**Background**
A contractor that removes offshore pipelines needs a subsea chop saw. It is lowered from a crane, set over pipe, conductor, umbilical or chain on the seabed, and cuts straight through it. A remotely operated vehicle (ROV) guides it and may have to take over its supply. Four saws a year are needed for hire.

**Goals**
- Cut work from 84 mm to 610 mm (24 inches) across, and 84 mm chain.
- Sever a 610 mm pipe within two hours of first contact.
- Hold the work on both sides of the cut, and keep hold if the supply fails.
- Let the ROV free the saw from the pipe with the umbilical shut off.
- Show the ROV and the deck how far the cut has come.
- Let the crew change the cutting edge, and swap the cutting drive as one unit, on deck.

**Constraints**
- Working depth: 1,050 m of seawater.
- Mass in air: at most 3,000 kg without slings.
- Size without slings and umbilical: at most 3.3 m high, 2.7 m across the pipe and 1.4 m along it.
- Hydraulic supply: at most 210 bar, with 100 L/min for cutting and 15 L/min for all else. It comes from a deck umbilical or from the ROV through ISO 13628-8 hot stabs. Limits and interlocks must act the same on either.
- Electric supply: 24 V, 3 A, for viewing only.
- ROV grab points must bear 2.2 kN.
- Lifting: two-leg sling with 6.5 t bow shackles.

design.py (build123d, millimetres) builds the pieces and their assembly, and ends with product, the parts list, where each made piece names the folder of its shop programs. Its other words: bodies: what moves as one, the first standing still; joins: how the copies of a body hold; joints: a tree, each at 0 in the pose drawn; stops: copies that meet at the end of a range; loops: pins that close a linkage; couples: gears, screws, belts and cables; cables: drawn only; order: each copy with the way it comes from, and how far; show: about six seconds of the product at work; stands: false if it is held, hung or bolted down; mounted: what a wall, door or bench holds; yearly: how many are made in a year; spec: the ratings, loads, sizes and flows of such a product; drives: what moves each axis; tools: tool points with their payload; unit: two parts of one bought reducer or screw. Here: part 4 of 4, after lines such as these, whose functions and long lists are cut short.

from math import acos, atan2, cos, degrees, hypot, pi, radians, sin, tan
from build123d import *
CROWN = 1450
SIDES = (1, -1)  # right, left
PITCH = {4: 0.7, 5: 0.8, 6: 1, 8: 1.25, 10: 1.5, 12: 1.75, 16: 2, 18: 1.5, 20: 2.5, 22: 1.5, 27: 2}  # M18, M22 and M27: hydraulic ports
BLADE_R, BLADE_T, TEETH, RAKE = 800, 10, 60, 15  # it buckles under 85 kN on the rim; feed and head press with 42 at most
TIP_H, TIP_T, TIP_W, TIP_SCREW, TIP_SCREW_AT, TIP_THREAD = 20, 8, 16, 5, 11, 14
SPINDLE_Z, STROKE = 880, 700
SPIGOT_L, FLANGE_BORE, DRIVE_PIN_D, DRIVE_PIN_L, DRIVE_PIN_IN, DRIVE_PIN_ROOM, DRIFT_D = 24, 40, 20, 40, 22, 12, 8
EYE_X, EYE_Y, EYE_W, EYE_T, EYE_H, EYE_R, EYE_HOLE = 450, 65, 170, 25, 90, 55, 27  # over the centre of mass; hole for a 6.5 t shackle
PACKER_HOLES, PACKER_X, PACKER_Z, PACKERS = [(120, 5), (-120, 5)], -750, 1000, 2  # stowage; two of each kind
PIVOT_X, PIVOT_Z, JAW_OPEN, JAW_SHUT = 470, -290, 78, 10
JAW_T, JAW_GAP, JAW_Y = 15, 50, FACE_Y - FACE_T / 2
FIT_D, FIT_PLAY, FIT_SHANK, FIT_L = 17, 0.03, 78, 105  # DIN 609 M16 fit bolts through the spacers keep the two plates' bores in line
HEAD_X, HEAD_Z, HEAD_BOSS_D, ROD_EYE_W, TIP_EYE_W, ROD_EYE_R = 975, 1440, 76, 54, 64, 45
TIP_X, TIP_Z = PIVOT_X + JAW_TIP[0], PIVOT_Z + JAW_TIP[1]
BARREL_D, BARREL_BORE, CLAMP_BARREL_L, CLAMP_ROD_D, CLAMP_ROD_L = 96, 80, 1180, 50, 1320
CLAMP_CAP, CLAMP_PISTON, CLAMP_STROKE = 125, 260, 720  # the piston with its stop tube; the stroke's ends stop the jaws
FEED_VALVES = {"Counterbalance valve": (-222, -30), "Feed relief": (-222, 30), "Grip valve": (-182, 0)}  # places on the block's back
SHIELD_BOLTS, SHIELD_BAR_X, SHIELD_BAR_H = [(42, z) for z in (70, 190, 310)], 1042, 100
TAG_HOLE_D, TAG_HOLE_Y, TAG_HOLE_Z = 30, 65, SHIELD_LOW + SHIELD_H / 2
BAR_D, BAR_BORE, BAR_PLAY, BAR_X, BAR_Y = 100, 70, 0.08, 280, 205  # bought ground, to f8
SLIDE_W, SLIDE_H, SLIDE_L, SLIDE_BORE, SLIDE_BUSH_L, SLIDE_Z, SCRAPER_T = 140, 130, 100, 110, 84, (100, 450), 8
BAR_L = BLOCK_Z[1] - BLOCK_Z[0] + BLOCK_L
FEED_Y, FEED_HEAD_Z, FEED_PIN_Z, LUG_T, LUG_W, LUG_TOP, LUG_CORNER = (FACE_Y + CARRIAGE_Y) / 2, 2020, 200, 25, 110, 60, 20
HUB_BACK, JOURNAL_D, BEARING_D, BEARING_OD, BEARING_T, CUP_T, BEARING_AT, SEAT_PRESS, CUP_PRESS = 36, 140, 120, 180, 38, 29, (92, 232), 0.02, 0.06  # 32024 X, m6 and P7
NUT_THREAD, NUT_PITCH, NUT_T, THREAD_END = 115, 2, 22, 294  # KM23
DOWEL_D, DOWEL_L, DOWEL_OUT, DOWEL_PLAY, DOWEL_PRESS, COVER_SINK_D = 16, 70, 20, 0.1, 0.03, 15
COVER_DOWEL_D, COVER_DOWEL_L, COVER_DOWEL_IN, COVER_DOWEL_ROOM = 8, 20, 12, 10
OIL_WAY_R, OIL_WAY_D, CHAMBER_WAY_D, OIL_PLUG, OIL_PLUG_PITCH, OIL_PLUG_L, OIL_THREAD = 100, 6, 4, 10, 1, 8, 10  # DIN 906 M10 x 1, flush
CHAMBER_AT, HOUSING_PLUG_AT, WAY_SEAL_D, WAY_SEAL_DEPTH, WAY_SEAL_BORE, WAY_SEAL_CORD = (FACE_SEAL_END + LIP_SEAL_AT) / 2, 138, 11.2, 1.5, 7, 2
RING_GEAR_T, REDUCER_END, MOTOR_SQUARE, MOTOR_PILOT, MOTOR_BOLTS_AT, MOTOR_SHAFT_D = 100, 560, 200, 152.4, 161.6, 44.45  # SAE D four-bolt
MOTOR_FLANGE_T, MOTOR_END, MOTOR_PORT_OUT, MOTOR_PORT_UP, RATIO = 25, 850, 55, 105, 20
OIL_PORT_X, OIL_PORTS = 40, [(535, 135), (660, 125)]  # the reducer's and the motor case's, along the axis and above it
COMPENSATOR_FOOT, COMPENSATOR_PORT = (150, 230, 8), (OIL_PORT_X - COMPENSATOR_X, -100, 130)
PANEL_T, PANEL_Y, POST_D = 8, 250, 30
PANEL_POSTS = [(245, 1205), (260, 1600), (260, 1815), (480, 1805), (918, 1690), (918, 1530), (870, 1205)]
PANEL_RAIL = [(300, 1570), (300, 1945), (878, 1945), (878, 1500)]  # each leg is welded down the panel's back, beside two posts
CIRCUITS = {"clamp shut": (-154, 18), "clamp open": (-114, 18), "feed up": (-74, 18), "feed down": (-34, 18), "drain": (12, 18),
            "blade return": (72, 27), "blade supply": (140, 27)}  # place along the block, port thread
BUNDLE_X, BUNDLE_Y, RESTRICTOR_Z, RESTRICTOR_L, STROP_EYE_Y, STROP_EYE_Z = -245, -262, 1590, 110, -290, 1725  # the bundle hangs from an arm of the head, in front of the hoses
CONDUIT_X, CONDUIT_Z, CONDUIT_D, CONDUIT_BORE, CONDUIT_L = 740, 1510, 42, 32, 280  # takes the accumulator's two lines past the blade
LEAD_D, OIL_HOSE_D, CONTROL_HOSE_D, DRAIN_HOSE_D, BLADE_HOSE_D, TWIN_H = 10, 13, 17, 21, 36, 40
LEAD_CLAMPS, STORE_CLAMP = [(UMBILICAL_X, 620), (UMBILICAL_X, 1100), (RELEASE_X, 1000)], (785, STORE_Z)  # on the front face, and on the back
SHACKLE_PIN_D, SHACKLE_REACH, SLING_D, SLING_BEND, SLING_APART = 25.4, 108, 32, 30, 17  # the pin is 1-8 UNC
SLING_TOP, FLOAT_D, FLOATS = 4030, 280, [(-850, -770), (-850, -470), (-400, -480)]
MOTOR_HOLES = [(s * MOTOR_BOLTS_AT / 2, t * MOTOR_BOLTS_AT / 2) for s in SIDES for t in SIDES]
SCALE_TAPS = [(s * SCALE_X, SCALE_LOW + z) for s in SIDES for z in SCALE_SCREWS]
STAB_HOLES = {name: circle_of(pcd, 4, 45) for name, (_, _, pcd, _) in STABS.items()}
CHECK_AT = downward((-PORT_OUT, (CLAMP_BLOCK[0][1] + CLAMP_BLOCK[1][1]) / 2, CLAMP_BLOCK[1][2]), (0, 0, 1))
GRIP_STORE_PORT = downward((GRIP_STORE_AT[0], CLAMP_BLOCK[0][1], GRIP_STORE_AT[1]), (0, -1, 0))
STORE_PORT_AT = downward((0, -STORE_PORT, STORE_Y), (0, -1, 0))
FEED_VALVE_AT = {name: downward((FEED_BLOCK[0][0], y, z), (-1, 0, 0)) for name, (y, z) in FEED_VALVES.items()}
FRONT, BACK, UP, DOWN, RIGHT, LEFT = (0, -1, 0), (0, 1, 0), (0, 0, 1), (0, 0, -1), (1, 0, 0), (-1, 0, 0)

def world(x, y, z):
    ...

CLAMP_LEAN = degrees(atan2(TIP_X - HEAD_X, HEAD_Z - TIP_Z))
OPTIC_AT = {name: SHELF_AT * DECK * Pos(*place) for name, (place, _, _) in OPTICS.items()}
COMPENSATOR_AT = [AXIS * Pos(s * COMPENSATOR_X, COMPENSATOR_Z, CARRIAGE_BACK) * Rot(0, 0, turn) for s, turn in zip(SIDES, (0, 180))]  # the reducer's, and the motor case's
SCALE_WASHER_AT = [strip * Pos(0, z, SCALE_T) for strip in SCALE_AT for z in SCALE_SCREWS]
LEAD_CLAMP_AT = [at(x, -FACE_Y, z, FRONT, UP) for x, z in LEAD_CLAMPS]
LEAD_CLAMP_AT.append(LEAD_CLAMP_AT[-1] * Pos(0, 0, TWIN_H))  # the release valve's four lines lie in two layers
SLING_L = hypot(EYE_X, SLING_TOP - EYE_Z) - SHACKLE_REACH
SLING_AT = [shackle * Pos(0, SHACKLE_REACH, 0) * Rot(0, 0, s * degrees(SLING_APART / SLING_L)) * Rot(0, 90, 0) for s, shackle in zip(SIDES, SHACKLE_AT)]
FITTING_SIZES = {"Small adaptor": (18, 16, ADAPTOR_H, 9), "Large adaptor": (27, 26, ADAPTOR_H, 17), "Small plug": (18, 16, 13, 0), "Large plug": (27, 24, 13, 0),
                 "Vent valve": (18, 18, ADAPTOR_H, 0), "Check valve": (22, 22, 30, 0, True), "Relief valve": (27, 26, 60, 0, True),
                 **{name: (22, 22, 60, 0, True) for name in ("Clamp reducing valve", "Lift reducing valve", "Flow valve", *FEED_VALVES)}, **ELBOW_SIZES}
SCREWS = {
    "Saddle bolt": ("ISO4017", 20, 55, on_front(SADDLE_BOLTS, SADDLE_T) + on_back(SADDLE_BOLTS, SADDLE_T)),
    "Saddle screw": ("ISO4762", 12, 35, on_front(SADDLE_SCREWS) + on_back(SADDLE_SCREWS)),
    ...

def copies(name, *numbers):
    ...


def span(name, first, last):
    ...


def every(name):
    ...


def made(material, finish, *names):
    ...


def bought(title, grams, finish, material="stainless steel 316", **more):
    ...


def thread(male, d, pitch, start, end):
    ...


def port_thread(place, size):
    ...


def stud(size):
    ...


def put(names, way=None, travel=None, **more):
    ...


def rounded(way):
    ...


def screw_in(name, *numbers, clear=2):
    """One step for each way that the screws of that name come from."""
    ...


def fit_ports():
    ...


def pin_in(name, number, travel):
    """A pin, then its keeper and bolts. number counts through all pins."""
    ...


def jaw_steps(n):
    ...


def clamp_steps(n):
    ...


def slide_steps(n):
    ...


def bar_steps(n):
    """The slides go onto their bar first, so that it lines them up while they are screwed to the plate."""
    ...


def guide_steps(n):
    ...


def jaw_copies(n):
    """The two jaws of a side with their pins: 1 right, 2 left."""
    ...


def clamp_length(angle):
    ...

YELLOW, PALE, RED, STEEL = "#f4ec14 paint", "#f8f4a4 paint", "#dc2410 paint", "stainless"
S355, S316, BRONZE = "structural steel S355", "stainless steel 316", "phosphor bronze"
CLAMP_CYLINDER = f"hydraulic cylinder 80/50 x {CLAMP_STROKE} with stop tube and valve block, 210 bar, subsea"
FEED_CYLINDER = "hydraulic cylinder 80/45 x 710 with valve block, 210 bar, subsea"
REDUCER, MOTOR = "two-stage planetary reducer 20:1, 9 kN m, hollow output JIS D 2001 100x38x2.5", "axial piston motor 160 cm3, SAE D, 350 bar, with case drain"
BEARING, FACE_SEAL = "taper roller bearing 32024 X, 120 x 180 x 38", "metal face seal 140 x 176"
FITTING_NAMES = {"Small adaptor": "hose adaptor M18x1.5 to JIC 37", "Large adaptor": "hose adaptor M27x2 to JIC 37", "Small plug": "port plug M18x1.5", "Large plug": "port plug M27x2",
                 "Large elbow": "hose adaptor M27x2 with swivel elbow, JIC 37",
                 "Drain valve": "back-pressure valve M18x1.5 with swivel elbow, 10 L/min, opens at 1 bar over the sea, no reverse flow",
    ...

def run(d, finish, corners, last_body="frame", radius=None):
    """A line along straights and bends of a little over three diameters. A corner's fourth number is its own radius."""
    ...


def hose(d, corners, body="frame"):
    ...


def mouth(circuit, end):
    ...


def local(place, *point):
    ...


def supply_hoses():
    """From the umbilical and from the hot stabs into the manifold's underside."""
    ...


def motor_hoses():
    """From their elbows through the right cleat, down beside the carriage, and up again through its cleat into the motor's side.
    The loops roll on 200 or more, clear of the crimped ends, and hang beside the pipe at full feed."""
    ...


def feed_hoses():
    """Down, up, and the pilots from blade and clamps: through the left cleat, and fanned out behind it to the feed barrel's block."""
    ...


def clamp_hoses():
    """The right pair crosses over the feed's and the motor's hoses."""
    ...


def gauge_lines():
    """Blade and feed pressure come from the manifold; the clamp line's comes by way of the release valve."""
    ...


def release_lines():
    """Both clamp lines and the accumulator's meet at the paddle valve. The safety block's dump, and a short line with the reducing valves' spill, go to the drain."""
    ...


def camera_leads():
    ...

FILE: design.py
def compensator_hoses():
    return [hose(OIL_HOSE_D, [start, (start[0], y, start[2]), (start[0], y, SPINDLE_Z + up)], "carriage")
            for start, (y, up) in zip([local(unit, *COMPENSATOR_PORT) for unit in COMPENSATOR_AT], OIL_PORTS)]


def sling(place):
    """A 3 t polyester round sling through a shackle and the eye of the crane's pennant."""
    r = SLING_BEND
    corners = [(r, SLING_L / 2), (r, SLING_L + r), (-r, SLING_L + r), (-r, -r), (r, -r), (r, SLING_L / 2 - 1)]
    return run(SLING_D, "#f0c828 fabric", [local(place, x, y, 0) for x, y in corners], radius=r - 1)


def tag_line(side, y, top, drop, width, tail):
    """Tied through a cylinder guard's hole and hung up in a coil."""
    hole, x = (side * TAG_HOLE_Y, TAG_HOLE_Z), SHIELD_BAR_X + 63
    corners = [(side * SHIELD_BAR_X, *hole), (side * (x + 10), *hole)]
    for k in range(4):
        corners += [(side * (x + 18 * k + 4 * n), y + u * (width / 2 - 7 * k), z) for n, (u, z) in enumerate(((-1, top - drop + 15 * k), (1, top - drop + 15 * k), (1, top), (-1, top)))]
    return run(16, "#f0e0a0 fabric", corners + [(side * (x + 70), y - width / 2, top - drop - tail)], radius=56)


HOSE_D = {name: BLADE_HOSE_D if size == 27 else DRAIN_HOSE_D if name == "drain" else CONTROL_HOSE_D for name, (_, size) in CIRCUITS.items()}
WRAP = "#e6cc1e rubber"  # yellow spiral wrap
STROP = [(50, -250, 2220), (40, -210, 2540)]
# Supplies, by the umbilical from the deck unit or by the hot stabs from an ROV, at 210 bar at most; all settings count from the sea's pressure. An empty receptacle
# seals itself, and the ROV shuts the umbilical off at its head before it stabs in. The supply's valves are the drivers; limits and interlocks are hydraulic, and the saw has no board.
#   blade: 100 L/min; 1 inch supply and return and a 1/2 inch case drain to the motor. The relief valve spills from
#     supply to return in a stall, and its check lets oil back the other way as the blade runs down
#   case drain: at rest the motor's case stands 0.5 bar over the sea on its own compensator, as the reducer does behind the shaft seal, and the drain valve keeps
#     the line from drawing on it. Leakage lifts that valve at 1 bar. The umbilical's drain core is 1 inch and proof against collapse: 4 L/min at 100 cSt lose
#     0.006 bar/m of the 0.015 that the oil's buoyancy gives, so the line stays under 2.6 bar at any depth, with the deck 15 m up and 200 m on the reel.
#     The vent opens only if the line is shut off. The deck unit holds the return 2 bar over the sea at the saw, also at rest, so the motor's ports don't draw on the case either
#   feed: 3 L/min in 3/8 inch hoses. The flow valve meters it, and the grip valve lets it into the cap only while the clamp line has 100 bar.
#     The feed relief holds the cap to 90 bar, and unloads it into the other line while the blade takes 200 bar, so that nothing presses on a stalled blade.
#     The counterbalance valve keeps 25 bar under the piston (the head weighs 18), also if a hose bursts. The way up is reduced to 90 bar
#   clamps: 15 L/min in 3/8 inch hoses, reduced to 140 bar either way. Each cap is locked by its own check valve until the opening line lifts it;
#     its accumulator follows 10 mm of rod for a fifth of the grip, and its thermal relief opens at 170 bar
#   release: the shutting line charges the large accumulator through a check. With the umbilical shut off, the red paddle turns it onto the opening line
#     and the shutting line to the sea. At 1050 m it gives 3.8 L at once and 8 L as its gas warms again; the jaws take 2.5 L at most to let a pipe go.
#     Its safety block (ISO 4413) shows what it holds, relieves it at 200 bar as the saw comes up or warms, and dumps it into the drain without moving the jaws:
#     the ROV does so before recovery, and nobody works between the jaws until that gauge reads nothing
#   camera and lamp: 24 V 1.5 A, fused at 3 A on deck, each by a lead with both poles from the umbilical's head
#   the deck unit's stop button unloads the pump and centres the valves: blade and feed stop, and the jaws stay shut
CABLES = [
    *supply_hoses(), *motor_hoses(), *feed_hoses(), *clamp_hoses(), *gauge_lines(), *release_lines(), *camera_leads(), *compensator_hoses(),
    run(90, "#a06c1c rubber", [(BUNDLE_X, BUNDLE_Y, RESTRICTOR_Z - RESTRICTOR_L), (BUNDLE_X, BUNDLE_Y, 1330), (-390, -330, 280), (-570, -450, -1080), (-640, -520, 50 - CROWN)], radius=1000),
    run(36, "#c88c3c fabric", [(BUNDLE_X, STROP_EYE_Y, STROP_EYE_Z + 40), (BUNDLE_X, STROP_EYE_Y, 1900), *STROP, (0, EYE_Y - 70, SLING_TOP + 20)]),  # takes the bundle's weight
    run(95, "#ece070 fabric", STROP), run(110, "#ece070 fabric", [local(SLING_AT[1], 0, y, 0) for y in (90, 560)]),  # chafe sleeves
    run(102, "#f0dc90 fabric", [(-378, -324, 370), (-401, -337, 200)]), run(118, "#f0dc90 fabric", [(-564, -446, -1030), (-603, -483, -1230)]),  # bindings on the bundle
    *[run(12, "#f0e0a0 fabric", [(-620, -500, FLOAT_D / 2 - CROWN), (-620, y, FLOAT_D / 2 - CROWN), (x, y, FLOAT_D / 2 - CROWN)][(abs(y + 500) < 50):]) for x, y in FLOATS],  # tie the floats on
    run(28, "#e8dca0 fabric", [(0, EYE_Y + y, SLING_TOP + z) for y, z in ((0, 420), (-75, 0), (75, 0), (0, 420))], radius=60),  # the pennant's eye
    *[sling(place) for place in SLING_AT], tag_line(1, 170, 150, 500, 230, 120), tag_line(-1, 10, 130, 440, 200, -60),
    run(16, "#f0e0a0 fabric", [(SHIELD_BAR_X + 45, y, z) for y, z in ((TAG_HOLE_Y, TAG_HOLE_Z - 20), (-120, -200), (50, -200), (TAG_HOLE_Y - 20, 0))], radius=50),  # the right line's spare end
]

product = {
    "name": "Subsea chop saw, 24 inch",
    "yearly": 4,
    "pieces": {
        **made(S355, YELLOW, "Front face", "Back face", "Side wall", "Eye beam", "Lifting eye", "Eye cheek", "Frame rib", "Crest rib", "Pivot boss", "Head boss", "Feed lug", "Top guard", "Rail bracket",
               "Rail foot", "Jaw plate", "Jaw spacer", "Bar block", "Bar cap", "Slide block", "Carriage plate", "Carriage rib", "Housing", "Seal cover", "Cleat cap",
               "Cross rib", "Carriage gusset", "Cleat arm", "Conduit"),
        **made("mild steel S235", YELLOW, "Camera shelf"),
        **made("mild steel S235", PALE, "Side rail"),
        **made(S355, PALE, "Rail standoff", "ROV panel", "Grab handle", "Panel rail"),
        **made(S355, RED, "Guard cheek", "Guard bar", "Pointer"),
        **made(S355, "#c8b45a paint", "Arch guard"),
        **made(S355, "#dca018 paint", "Guide post"),
        **made("wear steel 450 HB", YELLOW, "Saddle", "Inner saddle", "Packer", "Chain packer"),
        **made("wear steel 450 HB", "#8a4812 steel", "Blade"),
        **made("alloy steel 42CrMo4", RED, "Grip pad"),
        **made("alloy steel 42CrMo4", YELLOW, "Blade flange"),
        **made("alloy steel 42CrMo4", "nickel", "Spindle", "Tip pin", "Head pin"),
        **made(S316, STEEL, "Pivot pin", "Feed pin", "Keeper", "Block shim", "Guide shim", "Panel post", "Manifold"),
        **made(BRONZE, "bronze", "Pivot bush", "Slide bush", "Guide pad"),
        **made("acetal (POM)", "#f6f4dc plastic", "Scale strip", "Pin spacer"),
        **made("acetal (POM)", "#f4ec14 plastic", "Hose cleat"),
        **made("rubber NBR", "black rubber", "Buffer"),
        "Clamp barrel": bought(CLAMP_CYLINDER, 30000, PALE, S355, threads=[port_thread(CHECK_AT, 22), port_thread(GRIP_STORE_PORT, 18)]), "Clamp rod": bought(CLAMP_CYLINDER, 26000, "chrome"),
        "Feed barrel": bought(FEED_CYLINDER, 27000, YELLOW, S355, threads=[port_thread(place, 22) for place in FEED_VALVE_AT.values()]), "Feed rod": bought(FEED_CYLINDER, 13000, "chrome"),
        # both kinds are precharged for the job's depth
        "Grip accumulator": bought("piston accumulator 0.5 L, 350 bar, M18x1.5", 3000, PALE, S355, threads=[stud(18)]),
        "Release accumulator": bought("bladder accumulator 20 L, 330 bar, M27x2, in two clamp brackets", 53000, YELLOW, S355, threads=[port_thread(STORE_PORT_AT, 27)]),
        "Safety block": bought("accumulator safety block M27x2, 350 bar, with shut-off, relief at 200 bar, ROV dump paddle and subsea gauge", 7000, STEEL, threads=[stud(27)]),
        "Grommet": bought(f"split hose grommet for a {CONDUIT_BORE} bore", 12, "black rubber", "rubber NBR"),
        "Guide bar": bought(f"hollow shaft {BAR_D} f8 x {BAR_BORE} x {BAR_L:g}, ground, straight to 0.1 a metre", 42200, STEEL),
        "Reducer case": bought(REDUCER, 78000, YELLOW, "ductile iron", threads=[thread(False, 20, 2.5, (x, y, REDUCER_END), (x, y, REDUCER_END - 30)) for x, y in MOTOR_HOLES]),
        "Reducer output": bought(REDUCER, 8000, "steel", "case-hardening steel 16MnCr5"), "Reducer input": bought(REDUCER, 3000, "steel", "case-hardening steel 16MnCr5"),
        "Motor case": bought(MOTOR, 44000, "dark grey paint", "ductile iron"), "Motor shaft": bought(MOTOR, 11000, "steel", "alloy steel 42CrMo4"),
        "Bearing cone": bought(BEARING, 2300, "steel", "bearing steel 100Cr6"), "Bearing cup": bought(BEARING, 1000, "steel", "bearing steel 100Cr6"),
        "Locknut": bought("self-locking bearing nut M115x2, KM23 size", 1000, "steel", "steel C45", threads=[thread(False, NUT_THREAD, NUT_PITCH, (0, 0, 0), (0, 0, NUT_T))]),
        "Face seal seat": bought(FACE_SEAL, 500, "dark grey steel", "cast iron"), "Face seal ring": bought(FACE_SEAL, 500, "dark grey steel", "cast iron"),
        "Lip seal": bought("radial shaft seal 140 x 170 x 12", 130, "black rubber", "rubber NBR"),
        "O-ring": {"bought": "ORING 173x4", "material": "rubber NBR"},
        "Way seal": {"bought": f"ORING {WAY_SEAL_BORE}x{WAY_SEAL_CORD}", "material": "rubber NBR"},
        "Oil plug": bought("taper plug DIN 906 M10x1", 4, STEEL, threads=[thread(True, OIL_PLUG, OIL_PLUG_PITCH, (0, 0, 0), (0, 0, -OIL_PLUG_L))]),
        "Scraper": bought(f"cased scraper ring {BAR_D} x {SLIDE_BORE} x {SCRAPER_T}", 30, "blue rubber", "rubber NBR"),
        "Compensator": bought("oil compensator 1 L, 0.5 bar over ambient, bears 6 bar when full", 3500, "black plastic", "acetal (POM)"),
        "Tip": bought(f"carbide saw tip {TIP_W} x {TIP_H} x {TIP_T}, bevelled, with vee seats", 40, "dark grey steel", "tungsten carbide"),
        "Scale washer": bought("large washer ISO 7093 M8", 6, STEEL), "Cleat washer": bought("large washer ISO 7093 M12", 22, STEEL),
        "Module dowel": {"bought": f"ISO2338 {DOWEL_D}x{DOWEL_L}"}, "Drive pin": {"bought": f"ISO2338 {DRIVE_PIN_D}x{DRIVE_PIN_L}"},
        "Cover dowel": {"bought": f"ISO2338 {COVER_DOWEL_D}x{COVER_DOWEL_L}"},
        "Jaw washer": {"bought": "ISO7089 M16", "material": S316, "finish": STEEL}, "Jaw nut": {"bought": "ISO7040 M16", "material": S316, "finish": STEEL},
        "Fit bolt": bought(f"fit bolt DIN 609 M16x{FIT_L}", 215, STEEL, threads=[thread(True, 16, PITCH[16], (0, 0, -FIT_SHANK), (0, 0, -FIT_L))]),
        "Blade receptacle": bought("high-flow hot stab receptacle, 3 self-sealing ports, 210 bar", 9000, STEEL, threads=[thread(False, 8, 1.25, (x, y, 0), (x, y, -12)) for x, y in STAB_HOLES["blade"]]),
        "Control receptacle": bought("hot stab receptacle 35, 4 self-sealing ports, 210 bar", 4000, STEEL, threads=[thread(False, 8, 1.25, (x, y, 0), (x, y, -12)) for x, y in STAB_HOLES["control"]]),
        "Gauge": bought("subsea pressure gauge 63, 0 to 250 bar, liquid-filled", 300, "brass"),
        **{name: bought(title, {18: 50, 22: 90, 27: 140}[FITTING_SIZES[name][0]] * (4 if "elbow" in title else 3 if "cartridge" in title else 1), STEEL, threads=[stud(FITTING_SIZES[name][0])])
           for name, title in FITTING_NAMES.items()},
        "Umbilical head": bought("umbilical termination with bend restrictor, ROV shut-off paddle, 7 self-sealing couplers and 2 leads", 18000, "#d2cc78 paint"),
        "Release valve": bought("4/2 ROV paddle valve with charging check, gauge port and vent to sea, 6 mm, 350 bar", 3000, RED),
        "Twin clamp": bought("twin hose clamp 17, DIN 3015-3", 60, "yellow plastic", "PP"), "Lead clamp": bought("twin hose clamp 10, DIN 3015-3", 70, "yellow plastic", "PP"),
        "Camera": bought("subsea wide-angle camera 24 V 5 W, 3000 m", 1800, YELLOW, "titanium grade 2"), "Lamp": bought("subsea LED lamp 24 V 30 W, 3000 m", 700, YELLOW, "titanium grade 2"),
        "Anode": bought("bolt-on aluminium anode 2 kg", 2000, "aluminium", "aluminium A356"),
        "Shackle": bought("bow shackle 6.5 t", 1100, "#d88c3c paint", "alloy steel 42CrMo4", threads=[thread(False, SHACKLE_PIN_D, 25.4 / 8, (-18.5, 0, 0), (-41.5, 0, 0))]),
        "Shackle pin": bought("screw pin for shackle 6.5 t, moused with wire", 400, "#d88c3c paint", "alloy steel 42CrMo4", threads=[thread(True, SHACKLE_PIN_D, 25.4 / 8, (0, 0, -58), (0, 0, -85))]),
        "Float": bought("centre-hole float 280", 2600, "#ff8a0a plastic", "ABS"),
        **{name: {"bought": f"{kind} M{size}x{length}", "material": S316, "finish": STEEL} for name, (kind, size, length, _) in SCREWS.items()},
    },
    "bodies": {
        "frame": ["Back face-1"],
        "carriage": ["Carriage plate-1", *span("Carriage rib", 1, 2), *span("Cross rib", 1, 2), *span("Carriage gusset", 1, 4), *span("Feed lug", 3, 4), "Cleat arm-1", *every("Arm bolt"),
                     *span("Slide block", 1, 4), *span("Slide bush", 1, 4), *span("Scraper", 1, 8), *every("Slide bolt"),
                     "Feed pin-2", "Keeper-10", *span("Keeper bolt", 19, 20), "Module dowel-1", "Cover dowel-1", "Housing-1", "Seal cover-1", *every("Cover screw"),
                     *span("Bearing cup", 1, 2), "Face seal seat-1", "Lip seal-1", *span("O-ring", 1, 3), "Way seal-1", *span("Oil plug", 1, 4), "Reducer case-1", *every("Reducer bolt"),
                     *every("Module bolt"), "Motor case-1", *every("Motor bolt"), *span("Compensator", 1, 2), *every("Compensator screw"), "Pointer-1", *every("Pointer screw"),
                     "Hose cleat-3", "Cleat cap-3", *[copy for name in ("Cleat washer", "Cleat bolt", "Cleat screw") for copy in span(name, 5, 6)]],
        "spindle": ["Spindle-1", *span("Bearing cone", 1, 2), "Locknut-1", "Face seal ring-1", "Reducer output-1", *span("Drive pin", 1, 2), "Blade-1", "Blade flange-1",
                    *every("Blade bolt"), *span("Tip", 1, TEETH), *every("Tip screw")],
        "motor rotor": ["Motor shaft-1", "Reducer input-1"],
        "right jaws": jaw_copies(1), "left jaws": jaw_copies(2),
        "right barrel": ["Clamp barrel-1", "Check valve-1", "Grip accumulator-1"], "left barrel": ["Clamp barrel-2", "Check valve-2", "Grip accumulator-2"],
        "right rod": ["Clamp rod-1"], "left rod": ["Clamp rod-2"],
        "feed barrel": ["Feed barrel-1", *[f"{name}-1" for name in FEED_VALVES]], "feed rod": ["Feed rod-1"],
    },

    "joins": [
        # MAG fillet welds
        *[[f"{name}-{n}", face, "weld"] for name in ("Side wall", "Eye beam") for n in (1, 2) for face in ("Front face-1", "Back face-1")],
        *[[f"{name}-{n}", "Front face-1" if n % 2 else "Back face-1", "weld"] for name in ("Pivot boss", "Head boss") for n in range(1, 5)],
        *[[copy, "Back face-1", "weld"] for copy in span("Frame rib", 1, 2) + span("Crest rib", 1, 2) + span("Feed lug", 1, 2)],
        *[["Conduit-1", face, "weld"] for face in ("Front face-1", "Back face-1")],
        *[[copy, "Carriage plate-1", "weld"] for copy in span("Carriage rib", 1, 2) + span("Cross rib", 1, 2) + span("Carriage gusset", 1, 4) + span("Feed lug", 3, 4)],
        *[[copy, f"Carriage rib-{n}", "weld"] for n in (1, 2) for copy in span("Cross rib", 1, 2) + span("Carriage gusset", 2 * n - 1, 2 * n)],
        *[[f"Lifting eye-{n}", f"Eye beam-{n}", "weld"] for n in (1, 2)], *[[f"Eye cheek-{n}", f"Lifting eye-{(n + 1) // 2}", "weld"] for n in range(1, 5)],
        ["Grab handle-1", "Eye beam-2", "weld"], ["Grab handle-2", "Side wall-1", "weld"], ["Grab handle-3", "Side wall-2", "weld"], ["Panel rail-1", "ROV panel-1", "weld"],
        *[[copy, "Side rail-1", "weld"] for copy in ["Rail foot-1", *span("Rail standoff", 1, 2)]], *[[f"Rail standoff-{n}", f"Rail foot-{n + 1}", "weld"] for n in (1, 2)],
        *[[copy, "Side rail-2", "weld"] for copy in ["Rail foot-4", *span("Rail bracket", 1, 2)]],
        *[[f"Guard cheek-{n}", f"Guard bar-{(n + 1) // 2}", "weld"] for n in range(1, 5)],
        *[[f"Pivot bush-{n}", f"Pivot boss-{(n + 1) // 2}", "press"] for n in range(1, 9)],
        *[[f"Slide bush-{n}", f"Slide block-{n}", "press"] for n in range(1, 5)],
        *[[f"Scraper-{n}", f"Slide block-{(n + 1) // 2}", "press"] for n in range(1, 9)],
        *[[f"Buffer-{n}", f"Guide bar-{2 - n % 2}", "press"] for n in range(1, 5)],
        *[[f"Bar cap-{n}", f"Guide bar-{2 - n % 2}", "clamp"] for n in range(1, 5)],
        *[pair for n in (1, 2) for pair in ([f"Bearing cup-{n}", "Housing-1", "press"], [f"Bearing cone-{n}", "Spindle-1", "press"], [f"Drive pin-{n}", "Spindle-1", "press"])],
        ["Module dowel-1", "Housing-1", "press"], ["Cover dowel-1", "Housing-1", "press"], *[[copy, "Conduit-1", "press"] for copy in span("Grommet", 1, 2)],
        # the face seal's rings are held by rubber rings of their own, which press them together; drawn as a tight fit
        ["Face seal seat-1", "Seal cover-1", "press"], ["Lip seal-1", "Seal cover-1", "press"], ["Face seal ring-1", "Spindle-1", "press"],
    ],
    "joints": [
        # the feed cylinder's two joints are given only what the carriage asks of them; its own stroke is 710
        {"name": "feed", "type": "slide", "on": "frame", "moves": "carriage", "at": world(BAR_X, BAR_Y, SPINDLE_Z), "axis": DOWN, "range": [0, STROKE]},
        {"name": "feed barrel", "type": "hinge", "on": "frame", "moves": "feed barrel", "at": world(0, FEED_Y, FEED_HEAD_Z), "axis": RIGHT, "range": [-0.5, 0.5]},
        {"name": "feed rod", "type": "slide", "on": "feed barrel", "moves": "feed rod", "at": world(0, FEED_Y, SPINDLE_Z + FEED_PIN_Z), "axis": DOWN, "range": [-1, STROKE + 1]},
        {"name": "spindle", "type": "hinge", "on": "carriage", "moves": "spindle", "at": world(0, BEARING_AT[0], SPINDLE_Z), "axis": BACK},
        {"name": "motor", "type": "hinge", "on": "carriage", "moves": "motor rotor", "at": world(0, REDUCER_END, SPINDLE_Z), "axis": BACK},
        *[joint for s, side in zip(SIDES, ("right", "left")) for joint in (
            {"name": f"{side} jaws", "type": "hinge", "on": "frame", "moves": f"{side} jaws", "at": world(s * PIVOT_X, -JAW_Y, PIVOT_Z), "axis": [0, -s, 0], "range": [-JAW_SHUT, JAW_OPEN]},
            {"name": f"{side} barrel", "type": "hinge", "on": "frame", "moves": f"{side} barrel", "at": world(s * HEAD_X, 0, HEAD_Z), "axis": [0, -s, 0], "range": [-3, 5]},
            {"name": f"{side} rod", "type": "slide", "on": f"{side} barrel", "moves": f"{side} rod", "at": world(s * TIP_X, 0, TIP_Z),
             "axis": [s * sin(radians(CLAMP_LEAN)), 0, -cos(radians(CLAMP_LEAN))], "range": [round(CLAMP_CAP + CLAMP_ROD_L + out - clamp_length(0), 2) for out in (0, CLAMP_STROKE)]})],
    ],
    "loops": [{"between": [f"{side} rod", f"{side} jaws"], "at": world(s * TIP_X, 0, TIP_Z), "axis": BACK} for s, side in zip(SIDES, ("right", "left"))]
    + [{"between": ["feed rod", "carriage"], "at": world(0, FEED_Y, SPINDLE_Z + FEED_PIN_Z), "axis": RIGHT}],
    "stops": [{"joint": "feed", "at": 0, "between": ["Slide block-3", "Buffer-3"]}, {"joint": "feed", "at": STROKE, "between": ["Slide block-1", "Buffer-1"]}],
    "couples": [{"follows": "motor", "drive": "spindle", "ratio": RATIO, "between": ["Reducer input-1", "Reducer output-1"], "unit": True}],
    "drives": [
        # 80/45 at 90 bar lifts 30 kN, and pushes 36 kN over the back pressure; 500 mm/min on the return. The brake is the counterbalance valve
        {"joint": "feed", "by": ["Feed barrel-1", "Feed rod-1"], "rated": 30000, "peak": 36000, "speed": 8.3, "brake": True},
        # 160 cm3 at 200 bar gives 460 N m, times 20 and 0.93; 100 L/min gives 30 rpm
        {"joint": "spindle", "by": ["Motor case-1", "Motor shaft-1"], "rated": 8500, "peak": 8900, "speed": 180},
        # 80 bore at 140 bar gives 70 kN, on an arm of 340 when shut and 520 on the largest pipe; 15 L/min for both. The brake is the check valve
        *[{"joint": f"{side} jaws", "by": [f"Clamp barrel-{n}", f"Clamp rod-{n}"], "rated": 23900, "peak": 36500, "speed": 3, "brake": True} for n, side in ((1, "right"), (2, "left"))],
    ],
    "tools": [{"on": "Blade-1", "at": world(0, 0, SPINDLE_Z - BLADE_R), "payload_kg": 0}],
    "cables": CABLES,
    "order": [
        # the frame is welded, drilled and painted
        put("Back face-1"), put(copies("Pivot boss", 2, 4) + span("Frame rib", 1, 2) + span("Feed lug", 1, 2), BACK, 60), put(span("Crest rib", 1, 2), BACK, 60),
        put(copies("Head boss", 2, 4) + span("Side wall", 1, 2) + span("Eye beam", 1, 2), FRONT, 60),
        put(span("Lifting eye", 1, 2), UP, 60), put(copies("Eye cheek", 1, 3), FRONT, 20), put(copies("Eye cheek", 2, 4), BACK, 20),
        put("Grab handle-1", UP, 60), put("Grab handle-2", (1, 0, 1), 60), put("Grab handle-3", (-1, 0, 1), 60),
        {"group": "front", "steps": [put("Front face-1"), put(copies("Pivot boss", 1, 3), FRONT, 60), put(copies("Head boss", 1, 3), BACK, 60)]}, put("@front", FRONT, 100),
        put("Conduit-1", FRONT, CONDUIT_L),
        put(copies("Pivot bush", 1, 3, 6, 8), FRONT, 30), put(copies("Pivot bush", 2, 4, 5, 7), BACK, 30),
        put("Arch guard-1", path=[[0, 20, 0], [0, 0, 1200]]), *screw_in("Arch screw"),
        put(span("Inner saddle", 1, 2), DOWN, 300), *screw_in("Saddle screw"), put("Saddle-1", FRONT, 20), put("Saddle-2", BACK, 20), *screw_in("Saddle bolt"),
        *[step for n in range(1, 5) for step in jaw_steps(n)],
        # the carriage goes onto its bars on the bench
        put(span("Block shim", 1, 4), BACK, 20), put(span("Bar block", 1, 4), BACK, 50), *screw_in("Block bolt"),
        *[slide_steps(n) for n in range(1, 5)], bar_steps(1), bar_steps(2),
        {"group": "carriage", "steps": [
            put("Carriage plate-1"), put(span("Cross rib", 1, 2), BACK, 50), put("Carriage rib-1", RIGHT, 30), put("Carriage rib-2", LEFT, 30),
            put(span("Carriage gusset", 1, 4), BACK, 200), put(span("Feed lug", 3, 4), FRONT, 50),
            put(["Feed barrel-1", "Feed rod-1"], FRONT, 150), *pin_in("Feed pin-2", 10, 120),
            put("@bar 1", FRONT, 50), put("@bar 2", FRONT, 50), *screw_in("Slide bolt")]},
        put("@carriage", BACK, 200), put(span("Bar cap", 1, 4), BACK, 60), *screw_in("Cap bolt"), *pin_in("Feed pin-1", 9, 120),
        put([f"{name}-1" for name in FEED_VALVES], BACK, 80),
        # the drive module: cover and front cone go onto the spindle in the open, and come off it the same way
        {"group": "cover", "steps": [put("Seal cover-1"), put("Lip seal-1", FRONT, 40), put(["Face seal seat-1", "Face seal ring-1"], FRONT, 40), put("O-ring-1", BACK, 15),
                                     put("Way seal-1", BACK, 5)]},
        {"group": "reducer", "steps": [put(["Reducer case-1", "Reducer output-1", "Reducer input-1"]), put("O-ring-2", FRONT, 15), put("O-ring-3", BACK, 10)]},
        {"group": "spindle", "steps": [put("Spindle-1"), put(span("Drive pin", 1, 2), FRONT, 50), put("@cover", BACK, 380), put("Bearing cone-1", BACK, 320)]},
        {"group": "module", "steps": [
            put("Housing-1"), put("Cover dowel-1", FRONT, 20), put("Module dowel-1", BACK, 60), put("Bearing cup-1", FRONT, 60), put("Bearing cup-2", BACK, 100),
            put("@spindle", FRONT, 340), *screw_in("Cover screw", clear=55),
            put("Bearing cone-2", BACK, 190), put("Locknut-1", BACK, 150), put("@reducer", BACK, 120), *screw_in("Reducer bolt"),
            put(["Motor case-1", "Motor shaft-1"], BACK, 100), *screw_in("Motor bolt"), put(copies("Oil plug", 1, 3), UP, 12), put(copies("Oil plug", 2, 4), DOWN, 12)]},
        put("@module", BACK, 450), *screw_in("Module bolt"), put(span("Compensator", 1, 2), BACK, 200), *screw_in("Compensator screw"),
        # the blade is lifted in through the mouth; to change it, open the jaws and take off the two front guides and the flange
        {"group": "blade", "steps": [put("Blade-1"), *[put(f"Tip-{n}", rounded(Plane(tip).y_dir), TIP_H + 5) for n, tip in enumerate(SCREWS["Tip screw"][3], 1)], *screw_in("Tip screw")]},
        put("@blade", path=[[0, -35, 0], [0, 0, -2500]]), put("Blade flange-1", FRONT, 200), *screw_in("Blade bolt"),
        *[step for n in range(1, 5) for step in guide_steps(n)], *screw_in("Guide bolt"),
        *clamp_steps(1), *clamp_steps(2), *screw_in("Guard bolt"),
        put("Top guard-1", UP, 60), *screw_in("Top screw"), put(span("Twin clamp", 1, 2), UP, 60), put(span("Lead clamp", 1, len(LEAD_CLAMPS)), FRONT, 30),
        put(f"Lead clamp-{len(LEAD_CLAMP_AT) + 1}", BACK, 30), *screw_in("Clamp screw"), put("Grommet-1", FRONT, 20), put("Grommet-2", BACK, 20),
        put(f"Lead clamp-{len(LEAD_CLAMP_AT)}", FRONT, 30), *screw_in("Stack screw"),
        put(span("Scale strip", 1, 2), FRONT, 30), put(span("Scale washer", 1, len(SCALE_TAPS)), FRONT, 10),
        put("Scale strip-3", BACK, 30), put(span("Scale washer", len(SCALE_TAPS) + 1, len(SCALE_WASHER_AT)), BACK, 10), *screw_in("Scale screw"),
        put("Pointer-1", UP, 10), *screw_in("Pointer screw"),
        # hydraulics; the hoses are laid before the caps and clamps go on
        {"group": "manifold", "steps": [put("Manifold-1"), *fit_ports()]}, put("@manifold", FRONT, 60), *screw_in("Manifold bolt"),
        put(["Umbilical head-1", "Release valve-1", "Camera shelf-1"], FRONT, 80), *screw_in("Umbilical bolt", clear=150), *screw_in("Valve screw"), *screw_in("Shelf bolt"),
        put(["Camera-1", "Lamp-1"], rounded(Plane(OPTIC_AT["camera"]).z_dir), 40), *screw_in("Camera screw", clear=140),
        {"group": "panel", "steps": [put("ROV panel-1"), put("Panel rail-1", BACK, 30), put(["Blade receptacle-1", "Control receptacle-1"], BACK, 50), *screw_in("Receptacle screw"),
                                     put(span("Gauge", 1, 3), FRONT, 60), *screw_in("Gauge screw")]},
        put(span("Panel post", 1, len(PANEL_POSTS)), FRONT, 30), put("@panel", FRONT, 150), *screw_in("Panel bolt"),
        put("Cleat arm-1", RIGHT, 30), *screw_in("Arm bolt"),
        put(span("Hose cleat", 1, 2), BACK, 40), put(span("Cleat washer", 1, 4), BACK, 10), put("Hose cleat-3", RIGHT, 40), put(span("Cleat washer", 5, 6), RIGHT, 10),
        *screw_in("Cleat bolt"), put(span("Cleat cap", 1, 2), UP, 40), put("Cleat cap-3", DOWN, 40), *screw_in("Cleat screw"),
        put(span("Anode", 1, 2), RIGHT, 30), put(span("Anode", 3, 4), LEFT, 30), *screw_in("Anode bolt"),
        {"group": "store", "steps": [put("Release accumulator-1"), put("Safety block-1", DOWN, 30)]}, put("@store", BACK, 40), *screw_in("Accumulator bolt"),
        *[put(copy, BACK, 40) for name in ("Packer", "Chain packer") for copy in span(name, 1, PACKERS)], *screw_in("Packer bolt"),
        # rigging and rails
        put(span("Shackle", 1, 2), UP, 120), put(span("Shackle pin", 1, 2), BACK, 200),
        {"group": "right rail", "steps": [put("Side rail-1"), put(span("Rail standoff", 1, 2), LEFT, 40), put(span("Rail foot", 1, 3), FRONT, 30)]},
        {"group": "left rail", "steps": [put("Side rail-2"), put([*span("Rail bracket", 1, 2), "Rail foot-4"], BACK, 30)]},
        put("@right rail", BACK, 60), put("@left rail", FRONT, 60), *screw_in("Rail bolt"),
        put(span("Float", 1, len(FLOATS)), UP, 100),
    ],
    "show": [
        {"move": {"right jaws": JAW_OPEN, "left jaws": JAW_OPEN}, "seconds": 1.2}, {"move": {"right jaws": 49, "left jaws": 49}, "seconds": 0.8},
        {"move": {"feed": STROKE, "spindle": 360}, "seconds": 2.4, "steady": True}, {"move": {"feed": 0, "spindle": 540}, "seconds": 1.2, "steady": True},
        {"move": {"right jaws": 0, "left jaws": 0}, "seconds": 0.8},
    ],
    "stands": False,
    "mounted": span("Shackle", 1, 2),
    "spec": {
        "grams": 2300000,
        "work": [{"drive": "right rod", "by": "fluid", "out": "right jaws", "travel": JAW_OPEN + JAW_SHUT, "newtons": 23e6, "rated": 70400}],
        # each pad presses with up to 57 kN, which the pipe hands back to the saddle; it is given as the jaws' torque
        "loads": [{"joint": "right jaws", "newton_metres": 36500}, {"joint": "feed", "newtons": 36000}, {"joint": "spindle", "newton_metres": 8900}, {"in": "Manifold-1", "bar": 210},
                  {"on": "Grab handle-2", "newtons": 2200, "way": BACK}, {"on": "Panel rail-1", "newtons": 2200, "way": FRONT, "at": world(600, -PANEL_Y, PANEL_RAIL[1][1])}],
        "flows": [{"of": "hydraulic oil", "bar": 210, "in": mouth(circuit, -1), "out": mouth(circuit, 1), "bore": bore} for circuit, bore in (("blade supply", 16), ("feed down", 8))],
    },
}
